We want a four-channel stereo receiver for people building up surround listening at home. It needs AM/FM radio, twenty phono sockets for record player, tape decks and other sources, and bare-wire terminals for four speakers plus a second set in another room. Listeners should be able to set overall volume, the level of each speaker, and bass and treble separately for front and rear. Eight on-off functions such as loudness and muting must be within reach. Two people should be able to listen on headphones with 6.35 mm plugs. Show signal strength and correct tuning. I want a tuning scale with at least 130 mm of pointer travel, covered in ten turns of the knob or fewer, and a flick of the knob should carry on along the band.

It lives on a shelf in the living room, so it has to pass as furniture. Keep it within 550 mm wide, 430 mm deep over knobs and sockets, and 135 mm high, and under 14 kg so one person can carry it. People will stand a 9 kg record player on top, and someone will grab the tuning knob, so allow for 90 N downwards on it. Openings in the top can be 4 mm wide at most. Rooms get up to 35 °C. Each channel should give 30 W into 8 ohms on music with all four playing, and the set should accept speakers of 4 to 16 ohms. Power is earthed 230 V, 50 Hz mains.

We plan on 20,000 a year at a factory cost of about €200, tooling included. Dealers will do the repairs, so they must reach the insides with ordinary screwdrivers. How it's made and who makes it is up to you.

# The design

**Power, heat and 14 kg**

30 W into 8 ohms needs a peak of √(2 × 30 × 8) = 21.9 V. A transformer with two 24 V windings gives rails near 24 × √2 = 34 V. I expect them to sag to about 29 V with all four channels working, which leaves 7 V for the output stage.

The transformer's rating is the first real choice. Four steady tones at 30 W draw 4 × 21.9 / (π × 8) = 3.5 A from each rail, and the winding current is higher still because the capacitors charge in short peaks. A 200 VA unit is rated at 200 / 48 = 4.2 A. One sized for steady tones would weigh more and raise the price of one of the dearest parts in the set. Music averages far less, so I take 200 VA at 4 kg and accept that steady full power is outside its rating. Its thermal fuse guards it.

A class B channel dissipates at most 2 × 29² / (π² × 8) = 21 W, so a pair makes 43 W. I put two channels on each of two identical extruded heat sinks, 120 mm wide and 85 mm tall with ten fins. Mounting them outside on the back would cool them well. But the speaker and phono strips already take 337 mm of the rear, and two sinks beside them make 577 mm, more than the 550 mm allowed. So they stand inside, with air slots in the floor between the fins and a long vent straight above. The floor slots under the fins total about 30 cm² and the vent has 116 cm², so the vent isn't the throat. A thermostat on each sink opens at 100 °C.

**Keeping mains away from the phono sockets**

The transformer goes at the rear left and the tuner board at the rear right. The phono strips start 158 mm to the right of the transformer. The power switch is at the front left, so its sheathed mains cable follows the left wall. Mains earth, the vent grille's earth and the transformer's centre tap each get their own bolt.

Four kilograms on a 1.2 mm floor needs help. I weld a channel across the chassis, just in front of transformer and sinks. At 40.8 mm high with 13.5 mm flanges it has a second moment of about 18,000 mm⁴, while a 100 mm strip of the floor has 14. It also cools two regulators and carries three of the four wiring clips.

**Two fronts, one behind the other**

I could hang the controls on the visible panel, but then the set couldn't be wired or tuned until that panel was on. Instead a 1.5 mm steel subpanel, 11 mm behind the face, carries every control, the dial, the pointer and its pulleys. The face needs only clearance holes for the controls and goes on near the end, unscratched.

The face is an aluminium extrusion. A die casting could have the same flanges, but its die costs far more and casting alloys anodise unevenly. The €200 aim settles it: one section gives a 3 mm face, a rib that bears on the subpanel, a lip under the chassis and screw ports for the end trims. It is sawn to 490 mm, and two 5 mm trims bring the width to 500 mm.

The eight functions are levers at 17.8 mm pitch with 5.5 mm caps, leaving 12.3 mm between caps. Bass and treble use concentric controls: the inner knob is for the front speakers and the ring behind it for the rear.

**153 mm of pointer from one turn**

A cord moves the pointer and turns the tuning capacitor, which swings 180°. With the drum directly on the capacitor, 130 mm of travel needs a cord diameter of 130 × 2 / π = 83 mm, or about 85 mm over the cheeks. The selector switches fill the space behind the lower controls up to 47 mm above the shelf. Even in a set 135 mm high, a 9 mm wooden top leaves only 79 mm above them, so that drum doesn't fit. So I buy a tuner front end with 2:1 gearing, and its shaft makes a full turn. A 48 mm drum with 0.6 mm cord then gives π × 48.6 = 152.7 mm, and clears the nearest switch by 3.6 mm.

The cord is driven by friction on a 5 mm waist of the tuning shaft. One turn moves it π × 5.6 = 17.6 mm, so the scale takes 8.7 turns. At the ends the capacitor's stops hold and the cord slips. A 48 mm zinc flywheel of about 90 g gives the coasting. The pointer slides on the subpanel's top edge, which saves a separate rail.

The scale is cut through a black-painted aluminium plate and lit through an opal sheet. The press that blanks the plate also makes the scale's lines and ticks. The figures are to be screen-printed in white on the black paint, and the controls' names in black on the face, before either part is fitted; neither print is in the model yet. The right-hand ends of plate and sheet slide on spacer rings as they warm.

A hand on the tuning knob is the worst load on the drive. 90 N at the knob's front edge acts 23.4 mm ahead of the clip groove, where the shaft is 5 mm thick: 90 × 23.4 / 12.3 = 171 MPa. Drawn free-cutting steel yields near 400 MPa.

**Wood that lifts off**

The cabinet is 9 mm walnut-veneered plywood, glued in rebates and held by four M4 screws. The screws enter collars drawn from the chassis wall, which give 2.5 mm of thread where plain sheet gives 1.2 mm. The top rests on ledges of the subpanel and the rear plate, about 300 mm apart. A 9 kg player at the middle makes 88 × 303 / 4 = 6,700 N·mm. The wood beside the vent has a section modulus of about 1,600 mm³, so it sees 4 MPa, where plywood breaks at 20 MPa or more. If one front ledge took all 88 N at its tip, it would see 88 × 21 / 18.75 = 99 MPa, below the 140 MPa or so at which this steel yields.

Few people will check where the player's feet stand, so the vent grille has to bear one too. A player that rocks on two feet puts 44 N on each. The grille's bars span 78 mm, which makes 44 × 78 / 4 = 858 N·mm, and a 25 mm foot covers four bars 3 mm wide. In 0.8 mm sheet they would see 670 MPa. In 2 mm sheet they see 858 / 8 = 107 MPa, again below 140 MPa, so the grille is 2 mm steel, let into the wood.

**Making 20,000**

The steel structure is stamped and bent from zinc-coated sheet. Chassis, rear plate, cross member and tuner bracket share 1.2 mm stock, with bend radii of one thickness. Knobs, rings and lever caps are 21 turned aluminium pieces a set, or 420,000 a year, so they suit automatic lathes and have plain bores and chamfers. Drum and flywheel are zinc die castings. Pulleys, pointer and window frame are injection-moulded. I buy the transformer, tuner front end, switches, potentiometers, meters, sockets, breakers and semiconductors.

Assembly starts with the chassis and its cross member, then standoffs, feet and transformer. The tuner front end follows with its drum, then the two sinks with their amplifier boards, and the remaining boards. The subpanel arrives complete with controls, dial and pointer. The cord is strung from behind, then the rear plate and earth bolts go on. Front panel, knobs, bottom cover and cabinet close it.

**Against the brief**

- Size: met, at 500 mm wide, 119 mm high and 380 mm deep. A ferrite rod hinged on the back would make the depth 518 mm when swung straight out, so the AM aerial is to be a loop, packed with the set, on a lead to the AM terminals; it still has to be added to the model. AM reception has to be measured with it.
- Mass: about 12.3 kg estimated with bare boards; to be weighed.
- 30 W a channel: the rails allow it on music; to be tested. Steady tones on all four channels overload the transformer.
- 4 to 16 ohms: to be tested at 4 ohms, where the sinks' heat can double. The 30 W voltage drives 3.9 A there, so a long steady tone could trip the 3.15 A breaker. Two 4-ohm sets played together make 2 ohms a channel and 7.7 A, too much for breaker and switch. So the switch must be one that never joins both sets, or the buyer must agree to 8 ohms and up for that; this is open.
- Pointer travel and turns: met, 152.7 mm and 8.7 turns. Coasting: to be tested.
- Record player: met by calculation for wood, ledges and grille. Its feet must leave the vent room to breathe. Few people will check, so before release the 35 °C test must be run with a player over the vent.
- 90 N on the knob: the shaft holds by calculation; the sheet round its bush is to be tested.
- Top openings: met, 3 mm.
- 35 °C room: to be tested.
- Sources, controls, headphones, tuning display and mains: provided as asked, with 2 × 10 phono sockets; the scale's figures and the controls' names have yet to be drawn.
- Speaker terminals: met, 4 × 4 poles for eight speakers.
- Repair: met. Four screws free the cabinet, and its earth lead unplugs. Ten more open a hatch under the control board. The knobs, tone rings, end trims, pulleys and drum need a hex key, and the nuts a spanner.
- Cost: not costed, so €200 isn't shown; parts, labour and tooling must be added up before release. The extruded face, shared sheet, pierced scale and 200 VA transformer serve the €200 aim.

Weak spots I accept: the front controls are wired by hand, and the pointer and the scale's figures aren't lit. The floor near the transformer needs a cushioned carton, which has to be designed and drop-tested. The boards' circuits and the lamps behind the scale still have to be drawn, and the tuner's sensitivity and stereo separation measured.

design.py (build123d, millimetres) builds the pieces and their assembly, and ends with product, the parts list, where each made piece names the folder of its shop programs. Its other words: bodies: what moves as one, the first standing still; joins: how the copies of a body hold; joints: a tree, each at 0 in the pose drawn; couples: gears, screws, belts and cables; springs: their two ends; cables: drawn only; order: each copy with the way it comes from, and how far; show: about six seconds of the product at work; in_place: wound, tied or threaded where it sits; carries: the load of its use; yearly: how many are made in a year; spec: the ratings, loads, sizes and flows of such a product. Part 1 of 3:

FILE: design.py
"""Four-channel AM/FM stereo receiver. The face of the front panel lies on y = 0."""
from itertools import count
from math import acos, atan2, cos, dist, pi, sin

from build123d import *


# Front panel and end trims; heights count from the floor
WIDTH, PANEL_H, PANEL_D, PANEL_Z = 500, 114, 22, 5
PANEL_T, FLANGE_T, TRIM_T = 3, 2.5, 5
PANEL_L, PANEL_TOP = WIDTH - 2 * TRIM_T, PANEL_Z + PANEL_H
PORT_IN, PORT_D, LIP_Y = 6, 2.5, 34  # screw ports, and the lip under the chassis
PORTS = [(PORT_IN, PANEL_Z + PORT_IN), (PORT_IN, PANEL_TOP - PORT_IN)]
TOP_SCREWS, TOP_SCREW_DEEP = [(x, PANEL_TOP - PORT_IN - 1) for x in (-215, 215)], 5.5
LIP_SCREWS = [(x, 27) for x in (-180, 0, 180)]

# Controls, as (x, z)
DIAL_Z, ROW_Z, OUTER_X, INNER_X, PAIR = 81, 34, 204.5, 159.5, 21
POWER, TUNING = (-OUTER_X, DIAL_Z), (OUTER_X, DIAL_Z)
TONES = [(-OUTER_X, ROW_Z), (-INNER_X, ROW_Z)]
SELECTORS = [(INNER_X, ROW_Z), (OUTER_X, ROW_Z)]
VOLUME, LEVEL_DX, PHONES_X = (-58, ROW_Z), 34.5, -122
LEVELS = [(VOLUME[0] + sx * LEVEL_DX, ROW_Z + sz * PAIR / 2) for sx in (-1, 1) for sz in (1, -1)]
PHONES = [(PHONES_X, ROW_Z + sz * PAIR / 2) for sz in (1, -1)]
LEVER_NAMES = ["muting", "loudness", "low cut", "high cut", "FM muting", "AFC", "cartridge", "tape monitor"]
LEVER_X, LEVER_PITCH, LEVER_Z, LEVER_SLOT = 6.5, 17.8, 31.5, (8.5, 17)
LEVERS = [(LEVER_X + k * LEVER_PITCH, LEVER_Z) for k in range(len(LEVER_NAMES))]
LEVER_CASE, LEVER_PIVOT, LEVER_THROW, LEVER_L = (12, 22, 24), (0, 3.5, -4), 25, 25
SHAFT_HOLE, WIDE_HOLE = 8, 10.5
PANEL_EDGE = 0.3  # chamfer on the face, round the holes and slots
MARK_D, MARK_DEEP, MARK_STEP = 1.2, 0.3, 30
# Marks round the knobs: centre, radius, first angle, count
MARKS = [*[(at, 16, -60, 11) for at in TONES], (VOLUME, 17.5, -60, 11), *[(at, 8, -60, 11) for at in LEVELS], (POWER, 19, 0, 5)]

# Knobs, as (diameter, length)
LARGE_KNOB, SELECTOR_KNOB, LEVEL_KNOB = (27, 17), (20, 17), (12, 9.5)
TONE_RING, TONE_KNOB, CAP = (23, 7), (20, 9.5), (5.5, 19)
KNOB_GAP, RING_GAP, KNOB_EDGE = 1, 0.5, 0.5
INDEX_D, INDEX_DEEP, INDEX_IN = 1.2, 0.3, 2.5  # dimple that a knob is read by
KNOB_BORE, CAP_BORE, RING_BORE, SLEEVE_D, SLEEVE_SLOT = (6.1, 8), (3, 13), 8, 7.94, 1.6
SET_SCREW, LEVEL_SCREW, RING_SCREW_IN = (3, 6), (2.5, 4), 3.46  # from below, each with a locking patch
SHAFT_D, SHAFT_FLAT, SHAFT_L, FLAT_L = 6, 4.5, 20, 10  # standard 6 mm D shaft

# Window and dial; heights count from the window's middle
WINDOW, FRAME_W, FRAME_T = (360, 50), 3, 2
OPENING, OPENING_R = (WINDOW[0] - FRAME_W, WINDOW[1] - FRAME_W), 1.5
GATE_ROOM = 0.8  # between the glass and the frame's spigot, on whose end the gates are cut off
GLASS, GLASS_R, DIAL, DIAL_T, DIFFUSER_T = (370, 54, 2), 2, (384, 49), 0.5, 1
DIAL_FIXED, DIAL_FREE = [[(x, z) for z in (-17, 17)] for x in (-186, 186)]  # screws
DIAL_SPACER, DIAL_SLOT = (4, 3, 1.8), (6.2, 4.2)
METERS, METER_WINDOW = [(-144, -3), (-101, -3)], (35, 20.5)
METER_CASE, METER_UP, NEEDLE_UP, METER_ARC, METER_SWING = (40, 30), 2.5, 14.5, 15, 40
METER_PINS = [(x, 0) for x in (-12, -4, 4, 12)]  # coil and lamp
SCALE_FROM, SCALE_TO, FM_Z, AM_Z, LOG_Z = -67, 115, -2.5, -5, -12
FM_TICKS = [-49 + 13.75 * k for k in range(11)]
AM_TICKS = [-43, -23.5, -0.5, 16, 39, 58.5, 76, 95]
LOG_TICKS = [-55 + 3.4 * k for k in range(51)]
STEREO_LAMP, STEREO_SLOT = (-20.5, 12), (4.5, 2.5)
INDICATORS = [(141.5, 5), (161.5, 5), (141.5, -2.5), (161.5, -2.5), (161.5, -10)]
POINTER_X, NEEDLE, NEEDLE_Z = 23.5, (2, 22.5, 1.2), -3

# Cabinet
CABINET_W, CABINET_BACK, CABINET_TOP, WOOD, REBATE = 494, 350, 118, 9, 5
CABINET_D, CABINET_Y = CABINET_BACK - PANEL_D, (CABINET_BACK + PANEL_D) / 2
VENT, VENT_Y, VENT_LEDGE, GRILLE_T = (368, 92), 240, 7, 2
GRILLE_SLOT, GRILLE_PITCH, GRILLE_COUNT = (3, 34), (6, 40), (58, 2)
GRILLE_EDGE = 0.2  # the edges on top are brushed round
CABINET_SCREWS, WOOD_CLEAR = [(CABINET_Y + dy, 40) for dy in (-110, 110)], 5
INSIDE, CEILING, CABINET_PLAY, LEAD_IN = CABINET_W / 2 - WOOD, CABINET_TOP - WOOD, 0.5, 2

# Chassis, subpanel and jack plate, all
SHEET, SUB_T, FLOOR_Z, WALL_TOP, TAB_W = 1.2, 1.5, 10, 64, 16
BASE_Z, HALF = FLOOR_Z + SHEET, INSIDE - CABINET_PLAY
SUB_Y, SUB_TOP, REAR_Y, REAR_TOP, REAR_FLANGE = 11, 116, 345, CEILING - 4, 15
SUB_BACK, FLANGE_END = SUB_Y + SUB_T, HALF - TAB_W - 2
LEDGES, LEDGE, REAR_LEDGE, GUSSET = [(-135, -85), (132, 182)], 21, 10, (70, 25)  # the cabinet's top rests on the ledges
PILOT, CLEAR, BIG_CLEAR, COLLAR = 2.3, 3.4, 4.5, (4, 1.3)  # the collars are drawn up from the sheet and tapped M4
TAB_SCREWS, REAR_TAB_SCREWS = [[(sx * (HALF - 10), z) for sx in (-1, 1) for z in (22, top - 8)] for top in (WALL_TOP, REAR_TOP)]
REAR_SCREWS = [(x, REAR_Y - 8) for x in (-120, 12, 140)]
FEET = [(x, y) for x in (-205, 205) for y in (50, 318)]
TRANSFORMER, TRANSFORMER_FOOT, PRIMARY = (-178, 255), 1.5, (-23, 53, 42)
TRANSFORMER_HOLES = [(x, y) for x in (-42, 42) for y in (-38, 38)]
BEAM_Y, BEAM_TOP, BEAM_FLANGE = 192.5, 52, 13.5  # the cross member, in front of transformer and heat sinks
EARTHS, TAG_T, TAG_BARREL, TAG_END = [(x, 324) for x in (-186, -174, -162)], 0.75, 3.3, 11  # a bolt each for mains cord, grille and secondary
GRILLE_TAB, TAB_L, TAB_T = (-121, VENT_Y), 10, 0.8
MAINS_LANE, POWER_LANE, SIGNAL_LANE, CLIP_HOLE, CLIP_LOOP, CLIP_WALL = -225, -117, 152, 4, 16, 1.5
BEAM_CLIPS, FLOOR_CLIP = [(x, BEAM_Y + 8) for x in (MAINS_LANE, POWER_LANE, SIGNAL_LANE)], (POWER_LANE, 275)
HATCH, COVER, COVER_T = (196, 90), (226, 118), 0.8
COVER_HOLES = [(50 * k, y) for k in range(-2, 3) for y in (-52, 52)]

# Dial drive, with bush, axles and rail greased, all
CORD_Y, CORD, WAIST_D, JOURNAL_D, COLLAR_D = 32, 0.6, 5, 5.96, 8
DRUM, DRUM_D, DRUM_TURN = (150, 75), 48, 360  # the gang is geared 2 : 1
PULLEYS, PULLEY_D, PULLEY_POST = [(-76, 100), (196, 100)], 10, 18
GROOVE_W, CHEEK, CHEEK_H, DRUM_POST, DRUM_HUB = 3, 1.35, 1.5, (-12, 14), (15, 6)
WHEEL_W = GROOVE_W + 2 * CHEEK
TRAVEL, POINTER_FROM = pi * (DRUM_D + CORD) * DRUM_TURN / 360, -57
RAIL_Z, SLIDER_L, SLIT, OVERTRAVEL = 106.5, 20, 0.4, 3
CORD_Z = PULLEYS[0][1] + (PULLEY_D + CORD) / 2
BUSH_FRONT, BUSH_BACK, BUSH_D, END_PLAY, CLIP_T = 7, 12, 14, 0.2, 0.7
BUSH_THREAD, BUSH_RELIEF, WASHER_T = 10, (9, 1.2), 0.5
FLYWHEEL, FLYWHEEL_Y, SEAT_D = (48, 12), 41, 6.03  # the seat has a straight knurl
SPRING_D, SPRING_WIRE, SPRING_L, SPRING_FREE = 4, 0.5, 20, 14
FRONT_END, FRONT_END_AT, BRACKET_TOP, BRACKET_FOOT = (54, 66, 46), (DRUM[0], 97), 50, 14
FRONT_END_HOLES = [(x, y) for x in (-18, 18) for y in (-24, 24)]
BRACKET_HOLES = [(sx * (FRONT_END[0] / 2 + 8), y) for sx in (-1, 1) for y in (-24, 24)]

# Bought controls, as (diameter, depth, bush, locating peg from the axis)
LEVEL_POT, VOLUME_POT, TONE_POT = (16.5, 8.5, 7, 7.5), (24, 32, 10, 10.5), (24, 32, 10, 10.5)
ROTARY, JACK_DEEP, LUG_L, LUG_X, MAINS_LUG, SHROUD = (26, 28, 10, 10.5), 25, 5, 5, (3, 12), (14, 9, 14)

CORD_BUSH, FUSE, FUSE_FLAT = (-205, 34), (-205, 78), 5
BREAKERS, BREAKER_FLAT = [(x, z) for x in (-146, -127) for z in (88, 56)], 4.3
SPEAKER_STRIPS, SPEAKER_STRIP = [(x, z) for x in (-81, -9) for z in (88, 58)], (70, 22, 12, 4)  # width, height, pitch, poles
PHONO_STRIPS, PHONO_STRIP = [(76, 62), (173, 62)], (96, 36, 15, 5)
AERIAL_STRIPS, AERIAL_STRIP = [(173, 29)], (70, 18, 12, 4)
STRIP_T = 3
STRIPS = [(at, size) for places, size in ((SPEAKER_STRIPS, SPEAKER_STRIP), (PHONO_STRIPS, PHONO_STRIP), (AERIAL_STRIPS, AERIAL_STRIP)) for at in places]
STRIP_SCREWS = [(x + sx * (size[0] / 2 - 4), z) for (x, z), size in STRIPS for sx in (-1, 1)]
PLUG = (-110, 385, 18.5)

# Heat sinks and boards, all
SINKS, SINK, SINK_BASE = [(-44, 253), (78, 253)], (120, 46, 85), 6
FINS, FIN_PITCH, FIN_ROOT, FIN_TIP = 10, 13, 3, 2
SINK_SCREWS = [(s * 3.5 * FIN_PITCH, y) for s in (-1, 1) for y in (-SINK_BASE / 2, SINK_BASE / 2 - SINK[1])]
# Transistor cases, as (width, height, thickness, hole from the top, pitch of the legs, their width, their holes)
TO3P, TO126, TO220 = (15.6, 20, 4.8, 5, 5.45, 1.2, 1.5), (7.8, 11, 3.25, 3.9, 2.28, 0.7, 1), (10, 16, 4.5, 3.3, 2.54, 0.8, 1.1)
OUTPUTS, OUTPUT_Z, MICA, MICA_T, LEG_Y = [FIN_PITCH * k for k in (-3, -1, 1, 3)], 30, (18, 22), 0.2, 2.8
SENSORS, SENSOR_Z, REGULATORS, REGULATOR_Z = [FIN_PITCH * k for k in (-2, 2)], 26, [-26, -12], 27
THERMOSTAT_Z, THERMOSTAT_EARS, EAR_T = 60, [-12, 12], 0.6
SINK_TAPS = [(x, z) for row, z in ((OUTPUTS, OUTPUT_Z), (SENSORS, SENSOR_Z), (THERMOSTAT_EARS, THERMOSTAT_Z)) for x in row]
BOARD_T, STANDOFF_L, LAMP_STANDOFF_L, STANDOFF_D, POST_D, PIN = 1.6, 10, 12, 4.2, 7.1, 2.54
BOARD_Z, LAMP_Y = FLOOR_Z + STANDOFF_L, SUB_Y + LAMP_STANDOFF_L
SUPPLY_AT, SUPPLY = (-188, 125), (88, 134)
CONTROL_AT, CONTROL = (-17, 125), (242, 134)
TUNER_AT, TUNER = (188, 271), (88, 124)
AMPLIFIER, AMPLIFIER_GAP = (120, 80), 0.5
AMPLIFIERS = [(x, y + AMPLIFIER_GAP + AMPLIFIER[1] / 2) for x, y in SINKS]
OUTPUT_LEGS, SENSOR_LEGS = [[(x, LEG_Y - AMPLIFIER_GAP - AMPLIFIER[1] / 2) for x in row] for row in (OUTPUTS, SENSORS)]
REGULATOR_LEGS = [(x, BEAM_Y - LEG_Y - SUPPLY_AT[1]) for x in REGULATORS]
LAMP_OUTLINE, LAMP_HOLES = (-176, -20, 178, 15), [(-171, -15), (-74, 9), (20, 10), (117, 10)]
# First pad of each wire connection; the other pads follow toward -y
SUPPLY_PLUGS = {"transformer": (14, 60), "amplifier 1": (36, 0), "amplifier 2": (36, -18), "speakers": (36, -36), "control": (-8, -54), "tuner": (-17, -56), "lamps": (-26, -56)}
CONTROL_PLUGS = {"bass": (-106, -56), "treble": (-87, -56), "level 1": (-68, -56), "level 2": (-63, -56), "volume": (-52, -56), "level 3": (-20, -56),
                 "level 4": (-15, -56), "muting": (8, -56), "loudness": (26, -56), "low cut": (44, -56), "high cut": (62, -56), "FM muting": (80, -56),
                 "AFC": (87, -56), "cartridge": (94, -56), "tape monitor": (114, -8), "mode": (104, 26), "source": (114, 48), "tuner": (104, 62),
                 "inputs": (56, 62), "tape": (44, 62), "amplifier 1": (-40, 62), "amplifier 2": (20, 62), "supply": (-115, -22), "lamps": (-115, -36)}
TUNER_PLUGS = {"front end": (-22, -40), "supply": (-37, -42), "control": (-37, -10), "lamps": (26, -45), "aerials": (-20, 56)}
AMPLIFIER_PLUGS = {"supply": (-21, 34), "input": (0, 8), "speakers": (22, 34), "phones": (32, 35), "thermostat": (-31, 35)}
LAMP_PLUGS = {"supply": (-66, -12), "tuner": (100, 10), "control": (-50, -12)}


def shifted(points, at):
    return [(x + at[0], y + at[1]) for x, y in points]


def corners(size, columns=2):
    """Screw holes of a board."""
    return [((size[0] - 12) * (k / (columns - 1) - 0.5), s * (size[1] / 2 - 6)) for k in range(columns) for s in (-1, 1)]


def legs(case):
    return [(k * case[4], 0) for k in (1, 0, -1)]


BOARD_SCREWS = [*shifted(corners(SUPPLY), SUPPLY_AT), *shifted(corners(CONTROL, 3), CONTROL_AT), *shifted(corners(TUNER), TUNER_AT),
                *[p for at in AMPLIFIERS for p in shifted(corners(AMPLIFIER), at)]]
UP, DOWN = (Align.CENTER, Align.CENTER, Align.MIN), (Align.CENTER, Align.CENTER, Align.MAX)


def holes(d, points):
    """Round holes in the sketch at hand."""
    with Locations(*points):
        Circle(d / 2, mode=Mode.SUBTRACT)


def keyed(d, flat, points):
    """Holes with one flat in the sketch at hand."""
    with BuildSketch(mode=Mode.PRIVATE) as hole:
        Circle(d / 2)
        span(-d, flat, d, d, Mode.SUBTRACT)
    with Locations(*points):
        add(hole.sketch, mode=Mode.SUBTRACT)


def span(x0, y0, x1, y1, mode=Mode.ADD):
    """A rectangle between two corners in the sketch at hand."""
    with Locations(((x0 + x1) / 2, (y0 + y1) / 2)):
        Rectangle(abs(x1 - x0), abs(y1 - y0), mode=mode)


def bent(*points, t=SHEET):
    """Section of a bent sheet along its middle line, with an inside radius of one thickness."""
    with BuildSketch() as section:
        with BuildLine():
            FilletPolyline(*points, radius=1.5 * t)
        trace(line_width=t)
    return section.sketch


def tapped_from_below(d, z, reach):
    """The hole of a set screw, from the axis toward -y, in the part at hand."""
    with Locations((0, 0, z)):
        Cylinder(d / 2, reach, rotation=(90, 0, 0), align=UP, mode=Mode.SUBTRACT)


# ---- Front

def panel_section():
    (port_y, low), (_, high) = PORTS
    with BuildSketch() as section:
        span(0, PANEL_Z, PANEL_T, PANEL_TOP)
        span(0, PANEL_TOP - FLANGE_T, PANEL_D, PANEL_TOP)
        span(0, PANEL_Z, PANEL_D, PANEL_Z + FLANGE_T)
        span(PANEL_D - FLANGE_T, PANEL_Z + FLANGE_T, LIP_Y, FLOOR_Z)
        span(0, high - 4, SUB_Y, PANEL_TOP)  # bears on the subpanel
        span(0, PANEL_Z, port_y + 3, low + 3)
        holes(PORT_D, PORTS)
        span(port_y - 0.6, low, port_y + 0.6, high, Mode.SUBTRACT)  # opens both ports
        fillet(section.vertices().group_by(Axis.X)[0], 0.5)
    return section.sketch


def make_front_panel():
    with BuildPart() as panel:
        with BuildSketch(Plane.YZ):
            add(panel_section())
        extrude(amount=PANEL_L / 2, both=True)
        with BuildSketch(Plane.XZ):
            with Locations(POWER, TUNING, VOLUME, *SELECTORS, *LEVELS):
                Circle(SHAFT_HOLE / 2)
            with Locations(*TONES, *PHONES):
                Circle(WIDE_HOLE / 2)
            with Locations(*LEVERS):
                SlotOverall(LEVER_SLOT[1], LEVER_SLOT[0], rotation=90)
        extrude(amount=-PANEL_T, mode=Mode.SUBTRACT)
        chamfer(panel.faces().sort_by(Axis.Y)[0].inner_wires().edges(), PANEL_EDGE)
        with BuildSketch(Plane.XZ), Locations((0, DIAL_Z)):
            RectangleRounded(*OPENING, OPENING_R)
        extrude(amount=-PANEL_T, mode=Mode.SUBTRACT)
        with BuildSketch(Plane.XZ):
            for at, radius, first, marks in MARKS:
                with Locations(at), PolarLocations(radius, marks, first, marks * MARK_STEP):
                    Circle(MARK_D / 2)
        extrude(amount=-MARK_DEEP, mode=Mode.SUBTRACT)
        with BuildSketch(Plane.XZ.offset(-SUB_Y)), Locations(*TOP_SCREWS):
            Circle(PILOT / 2)
        extrude(amount=TOP_SCREW_DEEP, mode=Mode.SUBTRACT)
        with BuildSketch(Plane.XY.offset(FLOOR_Z)), Locations(*LIP_SCREWS):
            Circle(CLEAR / 2)
        extrude(amount=-FLANGE_T, mode=Mode.SUBTRACT)
        for side in (-1, 1):  # M3 in the ends of the ports
            with BuildSketch(Plane.YZ.offset(side * PANEL_L / 2)), Locations(*PORTS):
                Circle(1.5)
            extrude(amount=-side * 10, mode=Mode.SUBTRACT)
    return panel.part


TRIM_HOLES = [(PORT_IN - PANEL_D / 2, s * (PANEL_H / 2 - PORT_IN)) for s in (-1, 1)]


def make_end_trim():
    with BuildPart() as trim:
        with BuildSketch(Plane.XZ), Locations((0, TRIM_T / 2)):
            RectangleRounded(PANEL_D, TRIM_T, 0.5)
        extrude(amount=PANEL_H / 2, both=True)
        with Locations(*[(x, y, TRIM_T) for x, y in TRIM_HOLES]):
            CounterSinkHole(CLEAR / 2, 3.4, counter_sink_angle=90)
    return trim.part


def make_window_frame():
    with BuildPart() as frame:
        with BuildSketch():
            RectangleRounded(*WINDOW, 1)
        extrude(amount=FRAME_T, taper=3)
        with BuildSketch():
            RectangleRounded(OPENING[0] - 1, OPENING[1] - 0.4, OPENING_R)  # room to grow in the warmth
        extrude(amount=GATE_ROOM - PANEL_T, taper=1)
        with BuildSketch():
            RectangleRounded(WINDOW[0] - 2 * FRAME_W - 0.4, WINDOW[1] - 2 * FRAME_W - 0.4, 0.5)
        extrude(amount=PANEL_T, both=True, taper=-1, mode=Mode.SUBTRACT)
    return frame.part


def make_dial_glass():
    with BuildPart() as glass:
        with BuildSketch():
            RectangleRounded(*GLASS[:2], GLASS_R)
        extrude(amount=GLASS[2])
    return glass.part


def dial_blank():
    with BuildSketch() as blank:
        RectangleRounded(*DIAL, 2)
        with Locations(*METERS):
            RectangleRounded(*METER_WINDOW, 0.5, mode=Mode.SUBTRACT)
        holes(CLEAR, DIAL_FIXED)
        with Locations(*DIAL_FREE):
            SlotOverall(*DIAL_SLOT, mode=Mode.SUBTRACT)
        holes(3.6, INDICATORS)
    return blank.sketch


def make_dial_plate():
    """The scale is cut right through, and is lit from behind. FM and AM ticks are the breaks in the two lines."""
    with BuildPart() as plate:
        with BuildSketch():
            add(dial_blank())
            for ticks, z, width in ((FM_TICKS, FM_Z, 1.2), (AM_TICKS, AM_Z, 0.8)):
                for start, end in zip([SCALE_FROM, *ticks], [*ticks, SCALE_TO]):
                    with Locations(((start + end) / 2, z)):
                        SlotOverall(end - start - 1, width, mode=Mode.SUBTRACT)
            with Locations(*[(x, LOG_Z) for x in LOG_TICKS]):
                SlotOverall(1.5, 0.7, rotation=90, mode=Mode.SUBTRACT)
            with Locations(STEREO_LAMP):
                RectangleRounded(*STEREO_SLOT, 0.5, mode=Mode.SUBTRACT)
        extrude(amount=DIAL_T)
    return plate.part


def make_diffuser():
    with BuildPart() as diffuser:
        extrude(dial_blank(), DIFFUSER_T)
    return diffuser.part


def knob(d, length, screw=SET_SCREW, index=True):
    with BuildPart() as part:
        Cylinder(d / 2, length, align=UP)
        chamfer(part.edges().filter_by(GeomType.CIRCLE), KNOB_EDGE)
        Cylinder(KNOB_BORE[0] / 2, KNOB_BORE[1], align=UP, mode=Mode.SUBTRACT)
        tapped_from_below(screw[0], KNOB_BORE[1] / 2, d)
        if index:
            with Locations((0, d / 2 - INDEX_IN, length)):
                Hole(INDEX_D / 2, INDEX_DEEP)
    return part.part


def make_large_knob():
    return knob(*LARGE_KNOB)


def make_tuning_knob():
    return knob(*LARGE_KNOB, index=False)


def make_selector_knob():
    return knob(*SELECTOR_KNOB)


def make_tone_knob():
    return knob(*TONE_KNOB)


def make_level_knob():
    return knob(*LEVEL_KNOB, LEVEL_SCREW)

def make_tone_ring():
    d, length = TONE_RING
    with BuildPart() as ring:
        Cylinder(d / 2, length, align=UP)
        chamfer(ring.edges().filter_by(GeomType.CIRCLE), KNOB_EDGE)
        Hole(RING_BORE / 2)
        tapped_from_below(SET_SCREW[0], length / 2, d)
    return ring.part

def make_lever_cap():
    with BuildPart() as cap:
        Cylinder(CAP[0] / 2, CAP[1], align=UP)
        chamfer(cap.edges().filter_by(GeomType.CIRCLE), KNOB_EDGE)
        Cylinder(CAP_BORE[0] / 2, CAP_BORE[1], align=UP, mode=Mode.SUBTRACT)
        Cylinder(CAP_BORE[0] / 2 - 0.1, CAP_BORE[1] + 1, align=UP, mode=Mode.SUBTRACT)
    return cap.part


# ---- Cabinet

SIDE_H = CEILING + REBATE - FLOOR_Z
SIDE_HOLES = [(y - CABINET_Y, z - FLOOR_Z) for y, z in CABINET_SCREWS]
VENT_R, VENT_PLAY, RECESS = 4, 0.3, 2.2


def make_cabinet_top():
    with BuildPart() as top:
        Box(CABINET_W, CABINET_D, WOOD, align=UP)
        with Locations((INSIDE + WOOD / 2, 0, 0), (-INSIDE - WOOD / 2, 0, 0)):
            Box(WOOD, CABINET_D, REBATE, align=UP, mode=Mode.SUBTRACT)  # rebates for the sides
        with BuildSketch(Plane.XY.offset(WOOD)), Locations((0, VENT_Y - CABINET_Y)):
            RectangleRounded(VENT[0] + 2 * VENT_PLAY, VENT[1] + 2 * VENT_PLAY, VENT_R)
        extrude(amount=-RECESS, mode=Mode.SUBTRACT)
        with BuildSketch(), Locations((0, VENT_Y - CABINET_Y)):
            RectangleRounded(VENT[0] - 2 * VENT_LEDGE, VENT[1] - 2 * VENT_LEDGE, VENT_R)
        extrude(amount=WOOD, mode=Mode.SUBTRACT)
    return top.part


def make_cabinet_side():
    with BuildPart() as side:
        with BuildSketch():
            span(-CABINET_D / 2, 0, CABINET_D / 2, SIDE_H)
            holes(WOOD_CLEAR, SIDE_HOLES)
        extrude(amount=WOOD)
        chamfer(side.edges().group_by(Axis.Z)[-1].sort_by(Axis.Y)[0], LEAD_IN)  # leads the cabinet over the chassis
    return side.part


def make_vent_grille():
    with BuildPart() as grille:
        with BuildSketch():
            RectangleRounded(*VENT, VENT_R)
            with GridLocations(*GRILLE_PITCH, *GRILLE_COUNT):
                SlotOverall(GRILLE_SLOT[1], GRILLE_SLOT[0], rotation=90, mode=Mode.SUBTRACT)
        extrude(amount=GRILLE_T)
        fillet(grille.edges().group_by(Axis.Z)[-1], GRILLE_EDGE)
    return grille.part


# ---- Sheet steel

def make_chassis():
    wall, floor, first, last = HALF - SHEET / 2, FLOOR_Z + SHEET / 2, SUB_BACK + 2 * SHEET, REAR_Y - 2 * SHEET
    with BuildPart() as chassis:
        with BuildSketch(Plane.XZ.offset(-first)):
            add(bent((-wall, WALL_TOP), (-wall, floor), (wall, floor), (wall, WALL_TOP)))
        extrude(amount=first - last)
        with BuildSketch(Plane.YZ.offset(-HALF), Plane.YZ.offset(HALF - SHEET)):  # the walls rise to brace the jack plate
            Polygon((last - GUSSET[0], WALL_TOP), (last, WALL_TOP), (last, REAR_TOP), (last - GUSSET[1], REAR_TOP), align=None)
        extrude(amount=SHEET)
        for y, root, top in ((SUB_BACK + SHEET / 2, first + 1, WALL_TOP), (REAR_Y - SHEET / 2, last - 1, REAR_TOP)):  # tabs for subpanel and jack plate
            with BuildSketch(Plane.XY.offset(BASE_Z + 4)):
                for side in (-1, 1):
                    add(bent((side * wall, root), (side * wall, y), (side * (HALF - TAB_W), y)))
            extrude(amount=top - BASE_Z - 4)
        with BuildSketch(Plane.XY.offset(FLOOR_Z)):
            with Locations(CONTROL_AT):
                RectangleRounded(*HATCH, 5)
            with Locations(*[(x, y - SINK_BASE - 20) for x, y in SINKS]), GridLocations(FIN_PITCH, 0, FINS - 1, 1):
                SlotOverall(34, 5, rotation=90)  # air for the fins
            for d, points in ((STANDOFF_D, BOARD_SCREWS), (CLIP_HOLE + 0.1, [FLOOR_CLIP]), (BIG_CLEAR, EARTHS + shifted(TRANSFORMER_HOLES, TRANSFORMER)),
                              (PILOT, shifted(COVER_HOLES, CONTROL_AT) + shifted(BRACKET_HOLES, FRONT_END_AT)),
                              (CLEAR, LIP_SCREWS + REAR_SCREWS + [p for at in SINKS for p in shifted(SINK_SCREWS, at)])):
                with Locations(*points):
                    Circle(d / 2)
        extrude(amount=SHEET, mode=Mode.SUBTRACT)
        for y, screws in ((SUB_BACK, TAB_SCREWS), (REAR_Y - SHEET, REAR_TAB_SCREWS)):
            with BuildSketch(Plane.XZ.offset(-y)), Locations(*screws):
                Circle(PILOT / 2)
            extrude(amount=-SHEET, mode=Mode.SUBTRACT)
        with Locations(*COLLARS):
            Cylinder((COLLAR[0] + SHEET) / 2, SHEET + COLLAR[1], align=DOWN)
            Cylinder(COLLAR[0] / 2, SHEET + COLLAR[1], align=DOWN, mode=Mode.SUBTRACT)
    return chassis.part


def make_cross_member():
    """A channel from wall to wall. It carries the floor under transformer and heat sinks, cools the regulators, and holds the looms."""
    web, toe, low, high = BEAM_Y + SHEET / 2, BEAM_Y + BEAM_FLANGE, BASE_Z + SHEET / 2, BEAM_TOP - SHEET / 2
    with BuildPart() as beam:
        with BuildSketch(Plane.YZ):
            add(bent((toe, low), (web, low), (web, high), (toe, high)))
        extrude(amount=HALF - 2.5, both=True)
        with Locations(*[above(at, BEAM_TOP) for at in BEAM_CLIPS]):
            Hole(CLIP_HOLE / 2 + 0.05, SHEET)
        with Locations(*REGULATOR_PLACES):
            Hole(PILOT / 2, SHEET)
    return beam.part


def end_plate(face, t, reach, screws, ledge, ledges):
    """An upright plate from y = 0 to one thickness. A flange along its foot reaches to y = reach, and ledges under the cabinet's top to y = ledge."""
    with BuildPart() as plate:
        with BuildSketch(Plane.XZ):
            add(face)
        extrude(amount=-t)
        with BuildSketch(Plane.YZ):
            add(bent((t / 2, BASE_Z + 5), (t / 2, BASE_Z + t / 2), (reach, BASE_Z + t / 2), t=t))
        extrude(amount=FLANGE_END, both=True)
        for start, end in ledges:
            with BuildSketch(Plane.YZ.offset(start)):
                add(bent((t / 2, REAR_TOP - 1), (t / 2, CEILING - t / 2), (ledge, CEILING - t / 2), t=t))
            extrude(amount=end - start)
        with Locations(*[(x, y, BASE_Z) for x, y in screws]):
            Hole(PILOT / 2, 2 * t)
    return plate.part


def make_subpanel():
    with BuildSketch() as face:
        span(SHEET - HALF, BASE_Z + 4, HALF - SHEET, SUB_TOP)
        spare = SLIDER_L / 2 + OVERTRAVEL
        span(POINTER_FROM - spare, RAIL_Z, POINTER_FROM + TRAVEL + spare, SUB_TOP, Mode.SUBTRACT)  # the pointer's rail
        for start, end in LEDGES:
            span(start - 2, REAR_TOP, end + 2, SUB_TOP, Mode.SUBTRACT)
        fillet(face.vertices().group_by(Axis.Y)[-1], 2)
        for (_, _, bush, peg), points in ((LEVEL_POT, LEVELS), (VOLUME_POT, [VOLUME]), (TONE_POT, TONES), (ROTARY, [POWER, *SELECTORS])):
            holes(bush + 0.2, points)
            holes(2.4, shifted(points, (peg, 0)))
        holes(10.2, [TUNING, *PHONES])
        holes(CLEAR, TAB_SCREWS + TOP_SCREWS)
        holes(POST_D, PULLEYS)
        with Locations(*LEVERS):
            RectangleRounded(LEVER_CASE[0] + 0.2, LEVER_CASE[1] + 0.2, 0.5, mode=Mode.SUBTRACT)
        with Locations((0, DIAL_Z)):
            holes(PILOT, DIAL_FIXED + DIAL_FREE)
            holes(STANDOFF_D, LAMP_HOLES)
            holes(5, [STEREO_LAMP, *INDICATORS])
            (left, z), (right, _) = METERS
            with Locations(((left + right) / 2, z + METER_UP)):
                RectangleRounded(right - left + METER_CASE[0] + 1, METER_CASE[1] + 1, 1, mode=Mode.SUBTRACT)
            with Locations(((SCALE_FROM + SCALE_TO) / 2, (FM_Z + LOG_Z) / 2)):
                RectangleRounded(SCALE_TO - SCALE_FROM + 2, 15, 1, mode=Mode.SUBTRACT)  # light for the scale
    return end_plate(face.sketch, SUB_T, LIP_Y - SUB_Y, shifted(LIP_SCREWS, (0, -SUB_Y)), LEDGE, LEDGES)


def make_jack_plate():
    with BuildSketch() as face:
        span(SHEET - HALF, BASE_Z + 4, HALF - SHEET, REAR_TOP)
        fillet(face.vertices().group_by(Axis.Y)[-1], 2)
        holes(CLEAR, REAR_TAB_SCREWS)
        holes(PILOT, STRIP_SCREWS)
        keyed(10.2, BREAKER_FLAT + 0.1, BREAKERS)
        keyed(12.2, FUSE_FLAT + 0.1, [FUSE])
        with Locations(CORD_BUSH):
            SlotOverall(12, 10.8, mode=Mode.SUBTRACT)
        for at, (width, height, *_) in STRIPS:
            with Locations(at):
                RectangleRounded(width - 18, height - 8, 2, mode=Mode.SUBTRACT)
    return end_plate(face.sketch, SHEET, -REAR_FLANGE, shifted(REAR_SCREWS, (0, -REAR_Y)), -REAR_LEDGE, [(-FLANGE_END, FLANGE_END)])


def make_bottom_cover():
    with BuildPart() as cover:
        with BuildSketch():
            RectangleRounded(*COVER, 4)
            holes(CLEAR, COVER_HOLES)
            with GridLocations(12, 40, 15, 2):
                SlotOverall(30, 4, rotation=90, mode=Mode.SUBTRACT)
        extrude(amount=COVER_T)
    return cover.part


def make_gang_bracket():
    leg, top, foot = FRONT_END[0] / 2, BRACKET_TOP - BASE_Z - SHEET / 2, SHEET / 2
    with BuildPart() as bracket:
        with BuildSketch(Plane.XZ):
            add(bent((-leg - BRACKET_FOOT, foot), (-leg, foot), (-leg, top), (leg, top), (leg, foot), (leg + BRACKET_FOOT, foot)))
        extrude(amount=FRONT_END[1] / 2, both=True)
        with Locations(*FRONT_END_HOLES, *BRACKET_HOLES):
            Hole(CLEAR / 2)
    return bracket.part


# ---- Dial drive

def make_tuning_bush():
    """Its collar seats behind the subpanel at z = 0."""
    with BuildPart() as bush:
        Cylinder(BUSH_RELIEF[0] / 2, BUSH_RELIEF[1], align=UP)
        with Locations((0, 0, BUSH_FRONT)):
            Cylinder(BUSH_THREAD / 2, BUSH_FRONT - BUSH_RELIEF[1], align=DOWN)  # M10 x 0.75
        chamfer(bush.edges().group_by(Axis.Z)[-1], 0.5)
        Cylinder(BUSH_D / 2, BUSH_BACK, align=DOWN)
        Hole(SHAFT_D / 2)
    return bush.part


CLIP_D, CLIP_GROOVE, CLIP_Z, COLLAR_Z = 5, CLIP_T + 0.05, BUSH_FRONT + END_PLAY / 2, -BUSH_BACK - END_PLAY / 2
WAIST_L, WAIST_Z, SEAT_Z = 9, SUB_BACK - CORD_Y, SUB_BACK - FLYWHEEL_Y  # the cord's turns walk 5.2 along the waist
TAIL_Z = SEAT_Z - FLYWHEEL[1]


def make_tuning_shaft():
    """z = 0 lies on the subpanel's back."""
    with BuildPart() as shaft:
        with BuildSketch(Plane.XZ):
            span(0, COLLAR_Z, JOURNAL_D / 2, SHAFT_L)
            span(0, SEAT_Z, COLLAR_D / 2, COLLAR_Z)
            span(0, TAIL_Z, SEAT_D / 2, SEAT_Z)
            span(CLIP_D / 2, CLIP_Z, COLLAR_D, CLIP_Z + CLIP_GROOVE, Mode.SUBTRACT)
            span(WAIST_D / 2, WAIST_Z - WAIST_L / 2, COLLAR_D, WAIST_Z + WAIST_L / 2, Mode.SUBTRACT)
        revolve(axis=Axis.Z)
        ends = shaft.edges().filter_by(GeomType.CIRCLE).sort_by(Axis.Z)
        chamfer([ends[0], ends[-1]], 0.5)
        with Locations((0, -SHAFT_FLAT, SHAFT_L)):
            Box(10, SHAFT_D, FLAT_L, align=DOWN, mode=Mode.SUBTRACT)
    return shaft.part


def make_flywheel():
    d, width = FLYWHEEL
    with BuildPart() as wheel:
        with BuildSketch():
            Circle(d / 2)
        extrude(amount=width, taper=1.5)
        with BuildSketch(Plane.XY.offset(width)):
            Circle(d / 2 - 5)
            Circle(6.5, mode=Mode.SUBTRACT)
        extrude(amount=4 - width, taper=3, mode=Mode.SUBTRACT)
        fillet(wheel.edges().filter_by(GeomType.CIRCLE).group_by(Axis.Z)[1], 1)
        Hole(SHAFT_D / 2)
    return wheel.part


def sheave(d):
    with BuildPart() as wheel:
        Cylinder(d / 2, WHEEL_W, align=UP)
        with Locations((0, 0, 0), (0, 0, WHEEL_W - CHEEK)):
            Cylinder(d / 2 + CHEEK_H, CHEEK, align=UP)
    return wheel.part


def make_pulley():
    with BuildPart() as pulley:
        add(sheave(PULLEY_D))
        Hole(2.625)
    return pulley.part


def drum_casting():
    """Its cup opens to the rear, where the cord is tied and the spring is hooked."""
    with BuildPart() as drum:
        add(sheave(DRUM_D))
        with BuildSketch(Plane.XY.offset(WHEEL_W)):
            Circle(DRUM_D / 2 - 1.5)
            holes(2.5, [DRUM_POST])  # the spring and the cord's other end hook on this post
        extrude(amount=CHEEK - WHEEL_W, taper=1, mode=Mode.SUBTRACT)
        with BuildSketch(Plane.XY.offset(CHEEK)):
            Circle(DRUM_HUB[0] / 2)
        extrude(amount=WHEEL_W + DRUM_HUB[1] - CHEEK, taper=1)
        roots = drum.edges().filter_by_position(Axis.Z, CHEEK - 0.1, CHEEK + 0.1)
        fillet(roots.filter_by(lambda e: e.is_closed and e.length < pi * (DRUM_D - 1)), 0.4)
        with Locations((DRUM_D / 2 * 0.8, DRUM_POST[1], CHEEK)):
            Box(12, 1.5, WHEEL_W, align=UP, mode=Mode.SUBTRACT)  # the cord comes in here
    return drum.part


def make_dial_drum():
    with BuildPart() as drum:
        add(drum_casting())
        Hole(KNOB_BORE[0] / 2)
        tapped_from_below(SET_SCREW[0], WHEEL_W + DRUM_HUB[1] / 2, DRUM_HUB[0])
    return drum.part


def make_dial_spring():
    with BuildPart() as spring:
        Cylinder(SPRING_D / 2, SPRING_L, align=UP)
        Hole(SPRING_D / 2 - SPRING_WIRE)
    return spring.part


def cord_loop(grow):
    """The area that the cord encloses, round pulleys, tuning shaft and drum."""
    wheels = [(at, d / 2 + grow) for at, d in ((PULLEYS[0], PULLEY_D), (DRUM, DRUM_D), (TUNING, WAIST_D), (PULLEYS[1], PULLEY_D))]
    points = []
    for (a, ra), (b, rb) in zip(wheels, wheels[1:] + wheels[:1]):
        out = atan2(b[1] - a[1], b[0] - a[0]) - acos((ra - rb) / dist(a, b))
        points += [(at[0] + r * cos(out), at[1] + r * sin(out)) for at, r in ((a, ra), (b, rb))]
    with BuildSketch() as loop:
        Polygon(*points, align=None)
        for at, r in wheels:
            with Locations(at):
                Circle(r)
    return loop.sketch


def make_dial_cord():
    """Two more turns lie on the shaft and on the drum."""
    with BuildPart() as cord:
        with BuildSketch(Plane.XY.offset(-CORD / 2)), Locations((-DRUM[0], -DRUM[1])):
            add(cord_loop(CORD))
            add(cord_loop(0), mode=Mode.SUBTRACT)
        extrude(amount=CORD)
        for (x, z), d in ((TUNING, WAIST_D), (DRUM, DRUM_D)):
            with BuildSketch(Plane.XY.offset(CORD / 2), Plane.XY.offset(-1.5 * CORD)), Locations((x - DRUM[0], z - DRUM[1])):
                Circle(d / 2 + CORD)
                Circle(d / 2, mode=Mode.SUBTRACT)
            extrude(amount=CORD)
    return cord.part


STEM_Y = SUB_Y - DIFFUSER_T - DIAL_T - 2


def make_pointer_slider():
    """It straddles the subpanel's edge at z = 0, squeezes the cord in a slit, and carries the needle on its stem."""
    with BuildPart() as slider:
        with BuildSketch(Plane.YZ):
            span(STEM_Y, 0, SUB_BACK + 2, 1.5)
            span(SUB_BACK + 2, -1.5, CORD_Y + 2, 0.5)
            span(STEM_Y, -5, STEM_Y + 1.7, 0)
            span(SUB_BACK + 0.2, -5, SUB_BACK + 2, 0)
            span(CORD_Y - 2, -3, CORD_Y + 2, 0)
            span(CORD_Y - CORD / 2, CORD_Z - RAIL_Z - SLIT / 2, CORD_Y + 2, CORD_Z - RAIL_Z + SLIT / 2, Mode.SUBTRACT)
        extrude(amount=SLIDER_L / 2, both=True, taper=0.6)
        with BuildSketch(Plane.YZ):
            span(STEM_Y, DIAL_Z - RAIL_Z, STEM_Y + NEEDLE[2], 0)
        extrude(amount=NEEDLE[0] / 2, both=True)
    return slider.part


def make_pointer_needle():
    with BuildPart() as needle:
        with BuildSketch():
            RectangleRounded(*NEEDLE[:2], 0.5)
        extrude(amount=NEEDLE[2])
    return needle.part


# ---- Heat sinks and boards

def sink_section():
    with BuildSketch() as section:
        span(-SINK[0] / 2, -SINK_BASE, SINK[0] / 2, 0)
        with GridLocations(FIN_PITCH, 0, FINS, 1):
            Polygon((-FIN_TIP / 2, -SINK[1]), (FIN_TIP / 2, -SINK[1]), (FIN_ROOT / 2, -SINK_BASE), (-FIN_ROOT / 2, -SINK_BASE), align=None)
        with Locations(*SINK_SCREWS):
            Rectangle(SINK_BASE, SINK_BASE)  # two fins end in a boss for a screw
    return section.sketch


def make_heat_sink():
    with BuildPart() as sink:
        extrude(sink_section(), SINK[2], dir=(0, 0, 1))
        with BuildSketch(Plane.XZ), Locations(*SINK_TAPS):
            Circle(1.5)  # M3
        extrude(amount=SINK_BASE, mode=Mode.SUBTRACT)
        with Locations(*SINK_SCREWS):
            Hole(1.5, 9)  # M3
    return sink.part


def board(size, screws, *leads):
    """Leads, as (hole, places), are those of the pieces that are soldered in."""
    with BuildPart() as part:
        with BuildSketch():
            span(*size) if len(size) == 4 else Rectangle(*size)
            holes(3.2, screws)
            for d, points in leads:
                holes(d, points)
        extrude(amount=BOARD_T)
    return part.part


def leg_holes(case, places):
    return case[6], [p for at in places for p in shifted(legs(case), at)]


def make_supply_board():
    return board(SUPPLY, corners(SUPPLY), leg_holes(TO220, REGULATOR_LEGS))


def make_control_board():
    return board(CONTROL, corners(CONTROL, 3))


def make_tuner_board():
    return board(TUNER, corners(TUNER))

def make_amplifier_board():
    """Two channels."""
    return board(AMPLIFIER, corners(AMPLIFIER), leg_holes(TO3P, OUTPUT_LEGS), leg_holes(TO126, SENSOR_LEGS))


def make_lamp_board():
    leads = [p for at in METERS for p in shifted(METER_PINS, at)] + [(x + s * PIN / 2, z) for x, z in INDICATORS for s in (-1, 1)]
    return board(LAMP_OUTLINE, LAMP_HOLES, (0.9, leads))


# ---- Bought units. Those on the subpanel seat behind it at z = 0 and point to +z

def control_case(size, sections):
    d, depth, bush, peg = size
    with BuildPart() as case:
        Cylinder(d / 2, depth, align=DOWN)
        Cylinder(bush / 2, 7, align=UP)
        with Locations((peg, 0, 0)):
            Box(0.9, 1.8, 1.5, align=UP)
        with Locations((0, 0, -depth)), GridLocations(LUG_X, 3.5, 3, sections):
            Box(2, 0.5, LUG_L, align=DOWN)
        Cylinder((RING_BORE if size is TONE_POT else SHAFT_D) / 2 + 0.05, 7, align=UP, mode=Mode.SUBTRACT)
    return case.part


def make_power_switch():
    """A row of tags for each channel. The two mains tags lie deep in an insulating shroud, which the cable's sheath enters."""
    width, height, depth = SHROUD
    with BuildPart() as switch:
        add(control_case(ROTARY, 4))
        with Locations((0, MAINS_LUG[1], 1 - ROTARY[1])):
            Box(width, height, depth + 1, align=DOWN)
        with Locations((0, MAINS_LUG[1], -ROTARY[1])):
            Box(width - 2, height - 2, depth, align=DOWN, mode=Mode.SUBTRACT)
            with GridLocations(2 * MAINS_LUG[0], 0, 2, 1):
                Box(2, 0.5, LUG_L, align=DOWN)
    return switch.part


def control_shaft(length=SHAFT_L):
    with BuildPart() as shaft:
        Cylinder(SHAFT_D / 2, length, align=UP)
        chamfer(shaft.edges().group_by(Axis.Z)[-1], 0.5)
        with Locations((0, -SHAFT_FLAT, length)):
            Box(10, SHAFT_D, FLAT_L, align=DOWN, mode=Mode.SUBTRACT)
    return shaft.part


def make_tone_sleeve():
    with BuildPart() as sleeve:
        Cylinder(SLEEVE_D / 2, SHAFT_L - 0.5, align=UP)
        Hole(SHAFT_D / 2 + 0.05)
        with Locations((0, 0, SHAFT_L)):
            Box(SLEEVE_SLOT, 10, 5, align=DOWN, mode=Mode.SUBTRACT)
    return sleeve.part


def make_lever_case():
    """It snaps into the subpanel from the front; its flange seats at z = 0."""
    width, height, depth = LEVER_CASE
    with BuildPart() as case:
        with BuildSketch(Plane.XY.offset(-depth)):
            RectangleRounded(width, height, 0.5)
        extrude(amount=depth + 6)
        Box(width + 4, height + 4, 1.5, align=UP)
        with BuildSketch(Plane.YZ):
            Polygon((-height / 2 - 0.7, -SUB_T), (-height / 2, -SUB_T - 4), (height / 2, -SUB_T - 4), (height / 2 + 0.7, -SUB_T), align=None)
        extrude(amount=3, both=True)
        with Locations((0, 0, -depth)), GridLocations(6, 3.5, 2, 5):
            Box(2, 0.5, LUG_L, align=DOWN)
        with Locations((0, 1.5, LEVER_PIVOT[2] - 2.5)):
            Box(3.3, 10, 20, align=UP, mode=Mode.SUBTRACT)
    return case.part


def make_lever():
    with BuildPart() as lever:
        Cylinder(2.4, 3.2, rotation=(0, 90, 0))
        Cylinder(CAP_BORE[0] / 2 - 0.03, LEVER_L, align=UP)
    return lever.part


def make_phone_jack():
    with BuildPart() as jack:
        Box(16, 19, JACK_DEEP, align=DOWN)
        Hole(7, 1.5)
        Hole(3.225, 19)
        with Locations((0, 0, -JACK_DEEP)), GridLocations(LUG_X, 0, 3, 1):
            Box(2, 0.5, LUG_L, align=DOWN)
    return jack.part


def make_jack_neck():
    """It takes a 6.35 mm three-pole plug."""
    with BuildPart() as neck:
        Cylinder(7, 1.5, align=DOWN)
        Cylinder(5, 6, align=UP)
        Cylinder(4.5, SUB_BACK + 0.5, align=UP)  # the nut, 9.19 inside, passes over this nose
        Hole(3.225)
        chamfer(neck.edges().group_by(Axis.Z)[-1], 0.3)
    return neck.part


def make_meter(ticks):
    """The middle of its window lies at the origin, its back on the lamp board."""
    with BuildPart() as meter:
        with BuildSketch(), Locations((0, METER_UP)):
            RectangleRounded(*METER_CASE, 0.5)
        extrude(amount=-LAMP_STANDOFF_L)
        with Locations((0, METER_UP)):
            Box(METER_CASE[0] - 2, METER_CASE[1] - 2, 1.5, align=DOWN, mode=Mode.SUBTRACT)
        with BuildSketch(), Locations((0, NEEDLE_UP)):
            Circle(METER_ARC + 0.4)
            Circle(METER_ARC - 0.4, mode=Mode.SUBTRACT)
            with PolarLocations(METER_ARC + 0.8, ticks, -90 - METER_SWING, 2 * METER_SWING, endpoint=True):
                Rectangle(2, 0.6)
            Polygon((0, 0), (-20, -20), (20, -20), align=None, mode=Mode.INTERSECT)
        extrude(amount=-2.3, mode=Mode.SUBTRACT)
        with Locations((0, NEEDLE_UP)):
            Hole(0.55, 5)
        with Locations(*[(x, y, -LAMP_STANDOFF_L) for x, y in METER_PINS]):
            Cylinder(0.4, BOARD_T + 1.5, align=DOWN)
    return meter.part


def make_meter_needle():
    with BuildPart() as needle:
        with Locations((0, 0, -0.5)):
            Cylinder(0.5, 4.5, align=DOWN)
            with Locations((0, -METER_ARC / 2, 0)):
                Box(0.5, METER_ARC + 1, 0.4, align=DOWN)
    return needle.part


def make_indicator():
    """A 3 mm LED on a spacer, which stands on the lamp board at z = 0."""
    with BuildPart() as lamp:
        Cylinder(2.2, LAMP_STANDOFF_L - 2, align=UP)
        Cylinder(1.5, LAMP_STANDOFF_L + 2, align=UP)
        fillet(lamp.edges().group_by(Axis.Z)[-1], 1.2)
        with GridLocations(PIN, 0, 2, 1):
            Cylinder(0.4, BOARD_T + 1.5, align=DOWN)
    return lamp.part


def make_front_end():
    width, depth, height = FRONT_END
    with BuildPart() as can:
        Box(width, depth, height, align=UP)
        with Locations(*FRONT_END_HOLES):
            Hole(1.5, 8)
        with BuildSketch(Plane.XZ.offset(depth / 2)), Locations((0, DRUM[1] - BRACKET_TOP)):
            Circle(SHAFT_D / 2 + 0.05)
        extrude(amount=-10, mode=Mode.SUBTRACT)
        with Locations((0, depth / 2 + LUG_L / 2, 15)), GridLocations(LUG_X, 0, 9, 1):
            Box(2, LUG_L, 0.5)
    return can.part


def make_transformer():
    with BuildPart() as transformer:
        Box(96, 88, TRANSFORMER_FOOT, align=UP)
        with Locations(*TRANSFORMER_HOLES):
            Hole(BIG_CLEAR / 2)
        Box(96, 60, 82, align=UP)  # EI 96 stack
        with BuildSketch(Plane.XZ), Locations((0, 42)):
            RectangleRounded(64, 56, 8)  # shrouds
        extrude(amount=48, both=True)
        with Locations((0, -48 - LUG_L / 2, 60)), GridLocations(12, 0, 3, 1):
            Box(3, LUG_L, 0.5)  # secondary tags
        with Locations(PRIMARY):  # the primary's tags lie under a cover that opens toward the wall
            Box(18, 10, 16)
            with Locations((-1, 0)):
                Box(16, 8, 14, mode=Mode.SUBTRACT)
            with Locations((7 - LUG_L / 2, 0, -4), (7 - LUG_L / 2, 0, 4)):
                Box(LUG_L, 3, 0.5)
    return transformer.part


def transistor(case, z, lift=0):
    """The middle of its hole, on its back, lies at the origin and z above the chassis. Its legs pass through the board."""
    width, height, t, top, _, leg, _ = case
    length = BASE_Z + z + top - height - BOARD_Z + 2
    with BuildPart() as part:
        with BuildSketch():
            span(-width / 2, top - height, width / 2, top)
            holes(3.2, [(0, 0)])
        extrude(amount=t)
        with Locations((0, top - height - length / 2, LEG_Y - lift)), Locations(*legs(case)):
            Box(leg, length, 0.6)
    return part.part


def make_mica():
    with BuildPart() as mica:
        with BuildSketch():
            with Locations((0, TO3P[3] - TO3P[1] / 2)):
                Rectangle(*MICA)
            holes(3.2, [(0, 0)])
        extrude(amount=MICA_T)
    return mica.part


def make_thermostat():
    """Half-inch snap disc with its bracket; the cap lies on z = 0."""
    with BuildPart() as thermostat:
        with BuildSketch():
            SlotOverall(32, 8)
            Circle(10)
            holes(CLEAR, [(x, 0) for x in THERMOSTAT_EARS])
        extrude(amount=EAR_T)
        Cylinder(7.5, 11, align=UP)
        with GridLocations(12, 0, 2, 1):
            Box(0.8, 6.3, 20, align=UP)
    return thermostat.part


def strip(size, rows=1):
    """Base of a terminal strip: it seats outside the jack plate at z = 0, and its tags reach in."""
    width, height, pitch, poles = size
    with BuildPart() as base:
        with BuildSketch():
            RectangleRounded(width, height, 2)
            holes(CLEAR, [(s * (width / 2 - 4), 0) for s in (-1, 1)])
        extrude(amount=STRIP_T)
        with GridLocations(pitch, pitch, poles, rows):
            Box(2.5, 0.5, SHEET + LUG_L, align=DOWN)
    return base.part


def push_terminals(size):
    with BuildPart() as terminals:
        add(strip(size))
        with GridLocations(size[2], 0, size[3], 1):
            Box(size[2] - 3, size[1] - 4, 13, align=UP)
            with Locations((0, -3, 13)):
                Hole(1.5, 9)
            with Locations((0, 4, 13)):
                Box(size[2] - 5, 4, 3, align=UP)
    return terminals.part


def make_phono_strip():
    """Ten phono jacks: 8.3 mm barrel, 3.2 mm pin."""
    with BuildPart() as jacks:
        add(strip(PHONO_STRIP, 2))
        with Locations((0, 0, STRIP_T)), GridLocations(PHONO_STRIP[2], PHONO_STRIP[2], PHONO_STRIP[3], 2):
            Cylinder(4.15, 9, align=UP)
            Cylinder(1.65, 9, align=UP, mode=Mode.SUBTRACT)
    return jacks.part


def make_breaker():
    """It seats inside the jack plate at z = 0."""
    with BuildPart() as breaker:
        Box(14, 26, 22, align=DOWN)
        with BuildSketch():
            Circle(5)
            span(-5, BREAKER_FLAT, 5, 5, Mode.SUBTRACT)
        extrude(amount=7)
        Cylinder(3, 12, align=UP)  # reset button
        with Locations((0, 0, -22)), GridLocations(0, 14, 1, 2):
            Box(4.8, 0.8, LUG_L, align=DOWN)
    return breaker.part


def make_fuse_holder():
    """Its collar seats outside the jack plate at z = 0."""
    with BuildPart() as holder:
        Cylinder(7.5, 3, align=UP)
        Cylinder(5.5, 10, align=UP)  # cap
        with BuildSketch():
            Circle(6)
            span(-6, FUSE_FLAT, 6, 6, Mode.SUBTRACT)  # keys it against the twist of the cap
        extrude(amount=-8)
        Cylinder(4.8, 22, align=DOWN)
        with Locations((0, 0, -22)), GridLocations(0, 7, 1, 2):
            Box(2.8, 0.5, LUG_L, align=DOWN)
    return holder.part


def make_cord_bush():
    with BuildPart() as bush:
        Cylinder(7.5, 6, align=UP)
        with BuildSketch():
            SlotOverall(11.9, 10.7)
        extrude(amount=-SHEET)
        with Locations((0, 0, -SHEET)):
            Cone(4.8, 6.4, 8, align=DOWN)  # snaps behind the plate
        Hole(3.3)
    return bush.part


def make_mains_plug():
    with BuildPart() as plug:
        Cylinder(PLUG[2], 21, align=UP)
        with Locations((0, 0, 21)):
            Cone(PLUG[2], 9, 17, align=UP)
        Cylinder(5.5, 60, align=UP)
        with GridLocations(19, 0, 2, 1):
            Cylinder(2.4, 19, align=DOWN)
    return plug.part


def make_foot():
    with BuildPart() as foot:
        Cone(8.5, 10, FLOOR_Z, align=UP)
        Hole(2.15)
        Cylinder(4.5, FLOOR_Z - 2.8, align=UP, mode=Mode.SUBTRACT)
    return foot.part


def make_earth_tag():
    """A crimp ring; its barrel points to -y."""
    with BuildPart() as tag:
        with BuildSketch():
            Circle(4)
            span(-1.4, 4 - TAG_END, 1.4, 0)
            holes(4.3, [(0, 0)])
        extrude(amount=TAG_T)
        with BuildSketch(Plane.XZ.offset(TAG_END)), Locations((0, TAG_BARREL / 2)):
            Circle(TAG_BARREL / 2)
            Circle(TAG_BARREL / 2 - TAG_T, mode=Mode.SUBTRACT)
        extrude(amount=-4.8)
    return tag.part


def make_grille_tab():
    """A 6.3 mm blade for a push-on earth lead."""
    with BuildPart() as tab:
        Box(TAB_L, 6.3, TAB_T, align=DOWN)
        with Locations(((TAB_L - TAB_T) / 2, 0)):
            Box(TAB_T, 6.3, TAB_L, align=DOWN)
    return tab.part


def make_cable_clip():
    """A wire saddle; its barb snaps through the sheet."""
    outside = CLIP_LOOP + 2 * CLIP_WALL
    with BuildPart() as clip:
        with BuildSketch(Plane.XZ), Locations((0, outside / 2)):
            RectangleRounded(outside, outside, 1 + CLIP_WALL)
            RectangleRounded(CLIP_LOOP, CLIP_LOOP, 1, mode=Mode.SUBTRACT)
        extrude(amount=2.5, both=True)
        Cylinder(CLIP_HOLE / 2, SHEET, align=DOWN)
        with Locations((0, 0, -SHEET)):
            Cone(CLIP_HOLE / 2 - 0.7, CLIP_HOLE / 2 + 0.5, 4, align=DOWN)
    return clip.part


# ---- Fasteners

def pan_screw(d, length, head, height, point=0):
    with BuildPart() as screw:
        Cylinder(head / 2, height, align=UP)
        fillet(screw.edges().group_by(Axis.Z)[-1], height / 2)
        Cylinder(d / 2, length - point, align=DOWN)
        if point:
            with Locations((0, 0, -length)):
                Cone(d / 10, d / 2, point, align=UP)
        with Locations((0, 0, height)), PolarLocations(0, 2, 0, 180):
            Box(head / 2, d / 5, height / 2, align=DOWN, mode=Mode.SUBTRACT)
    return screw.part
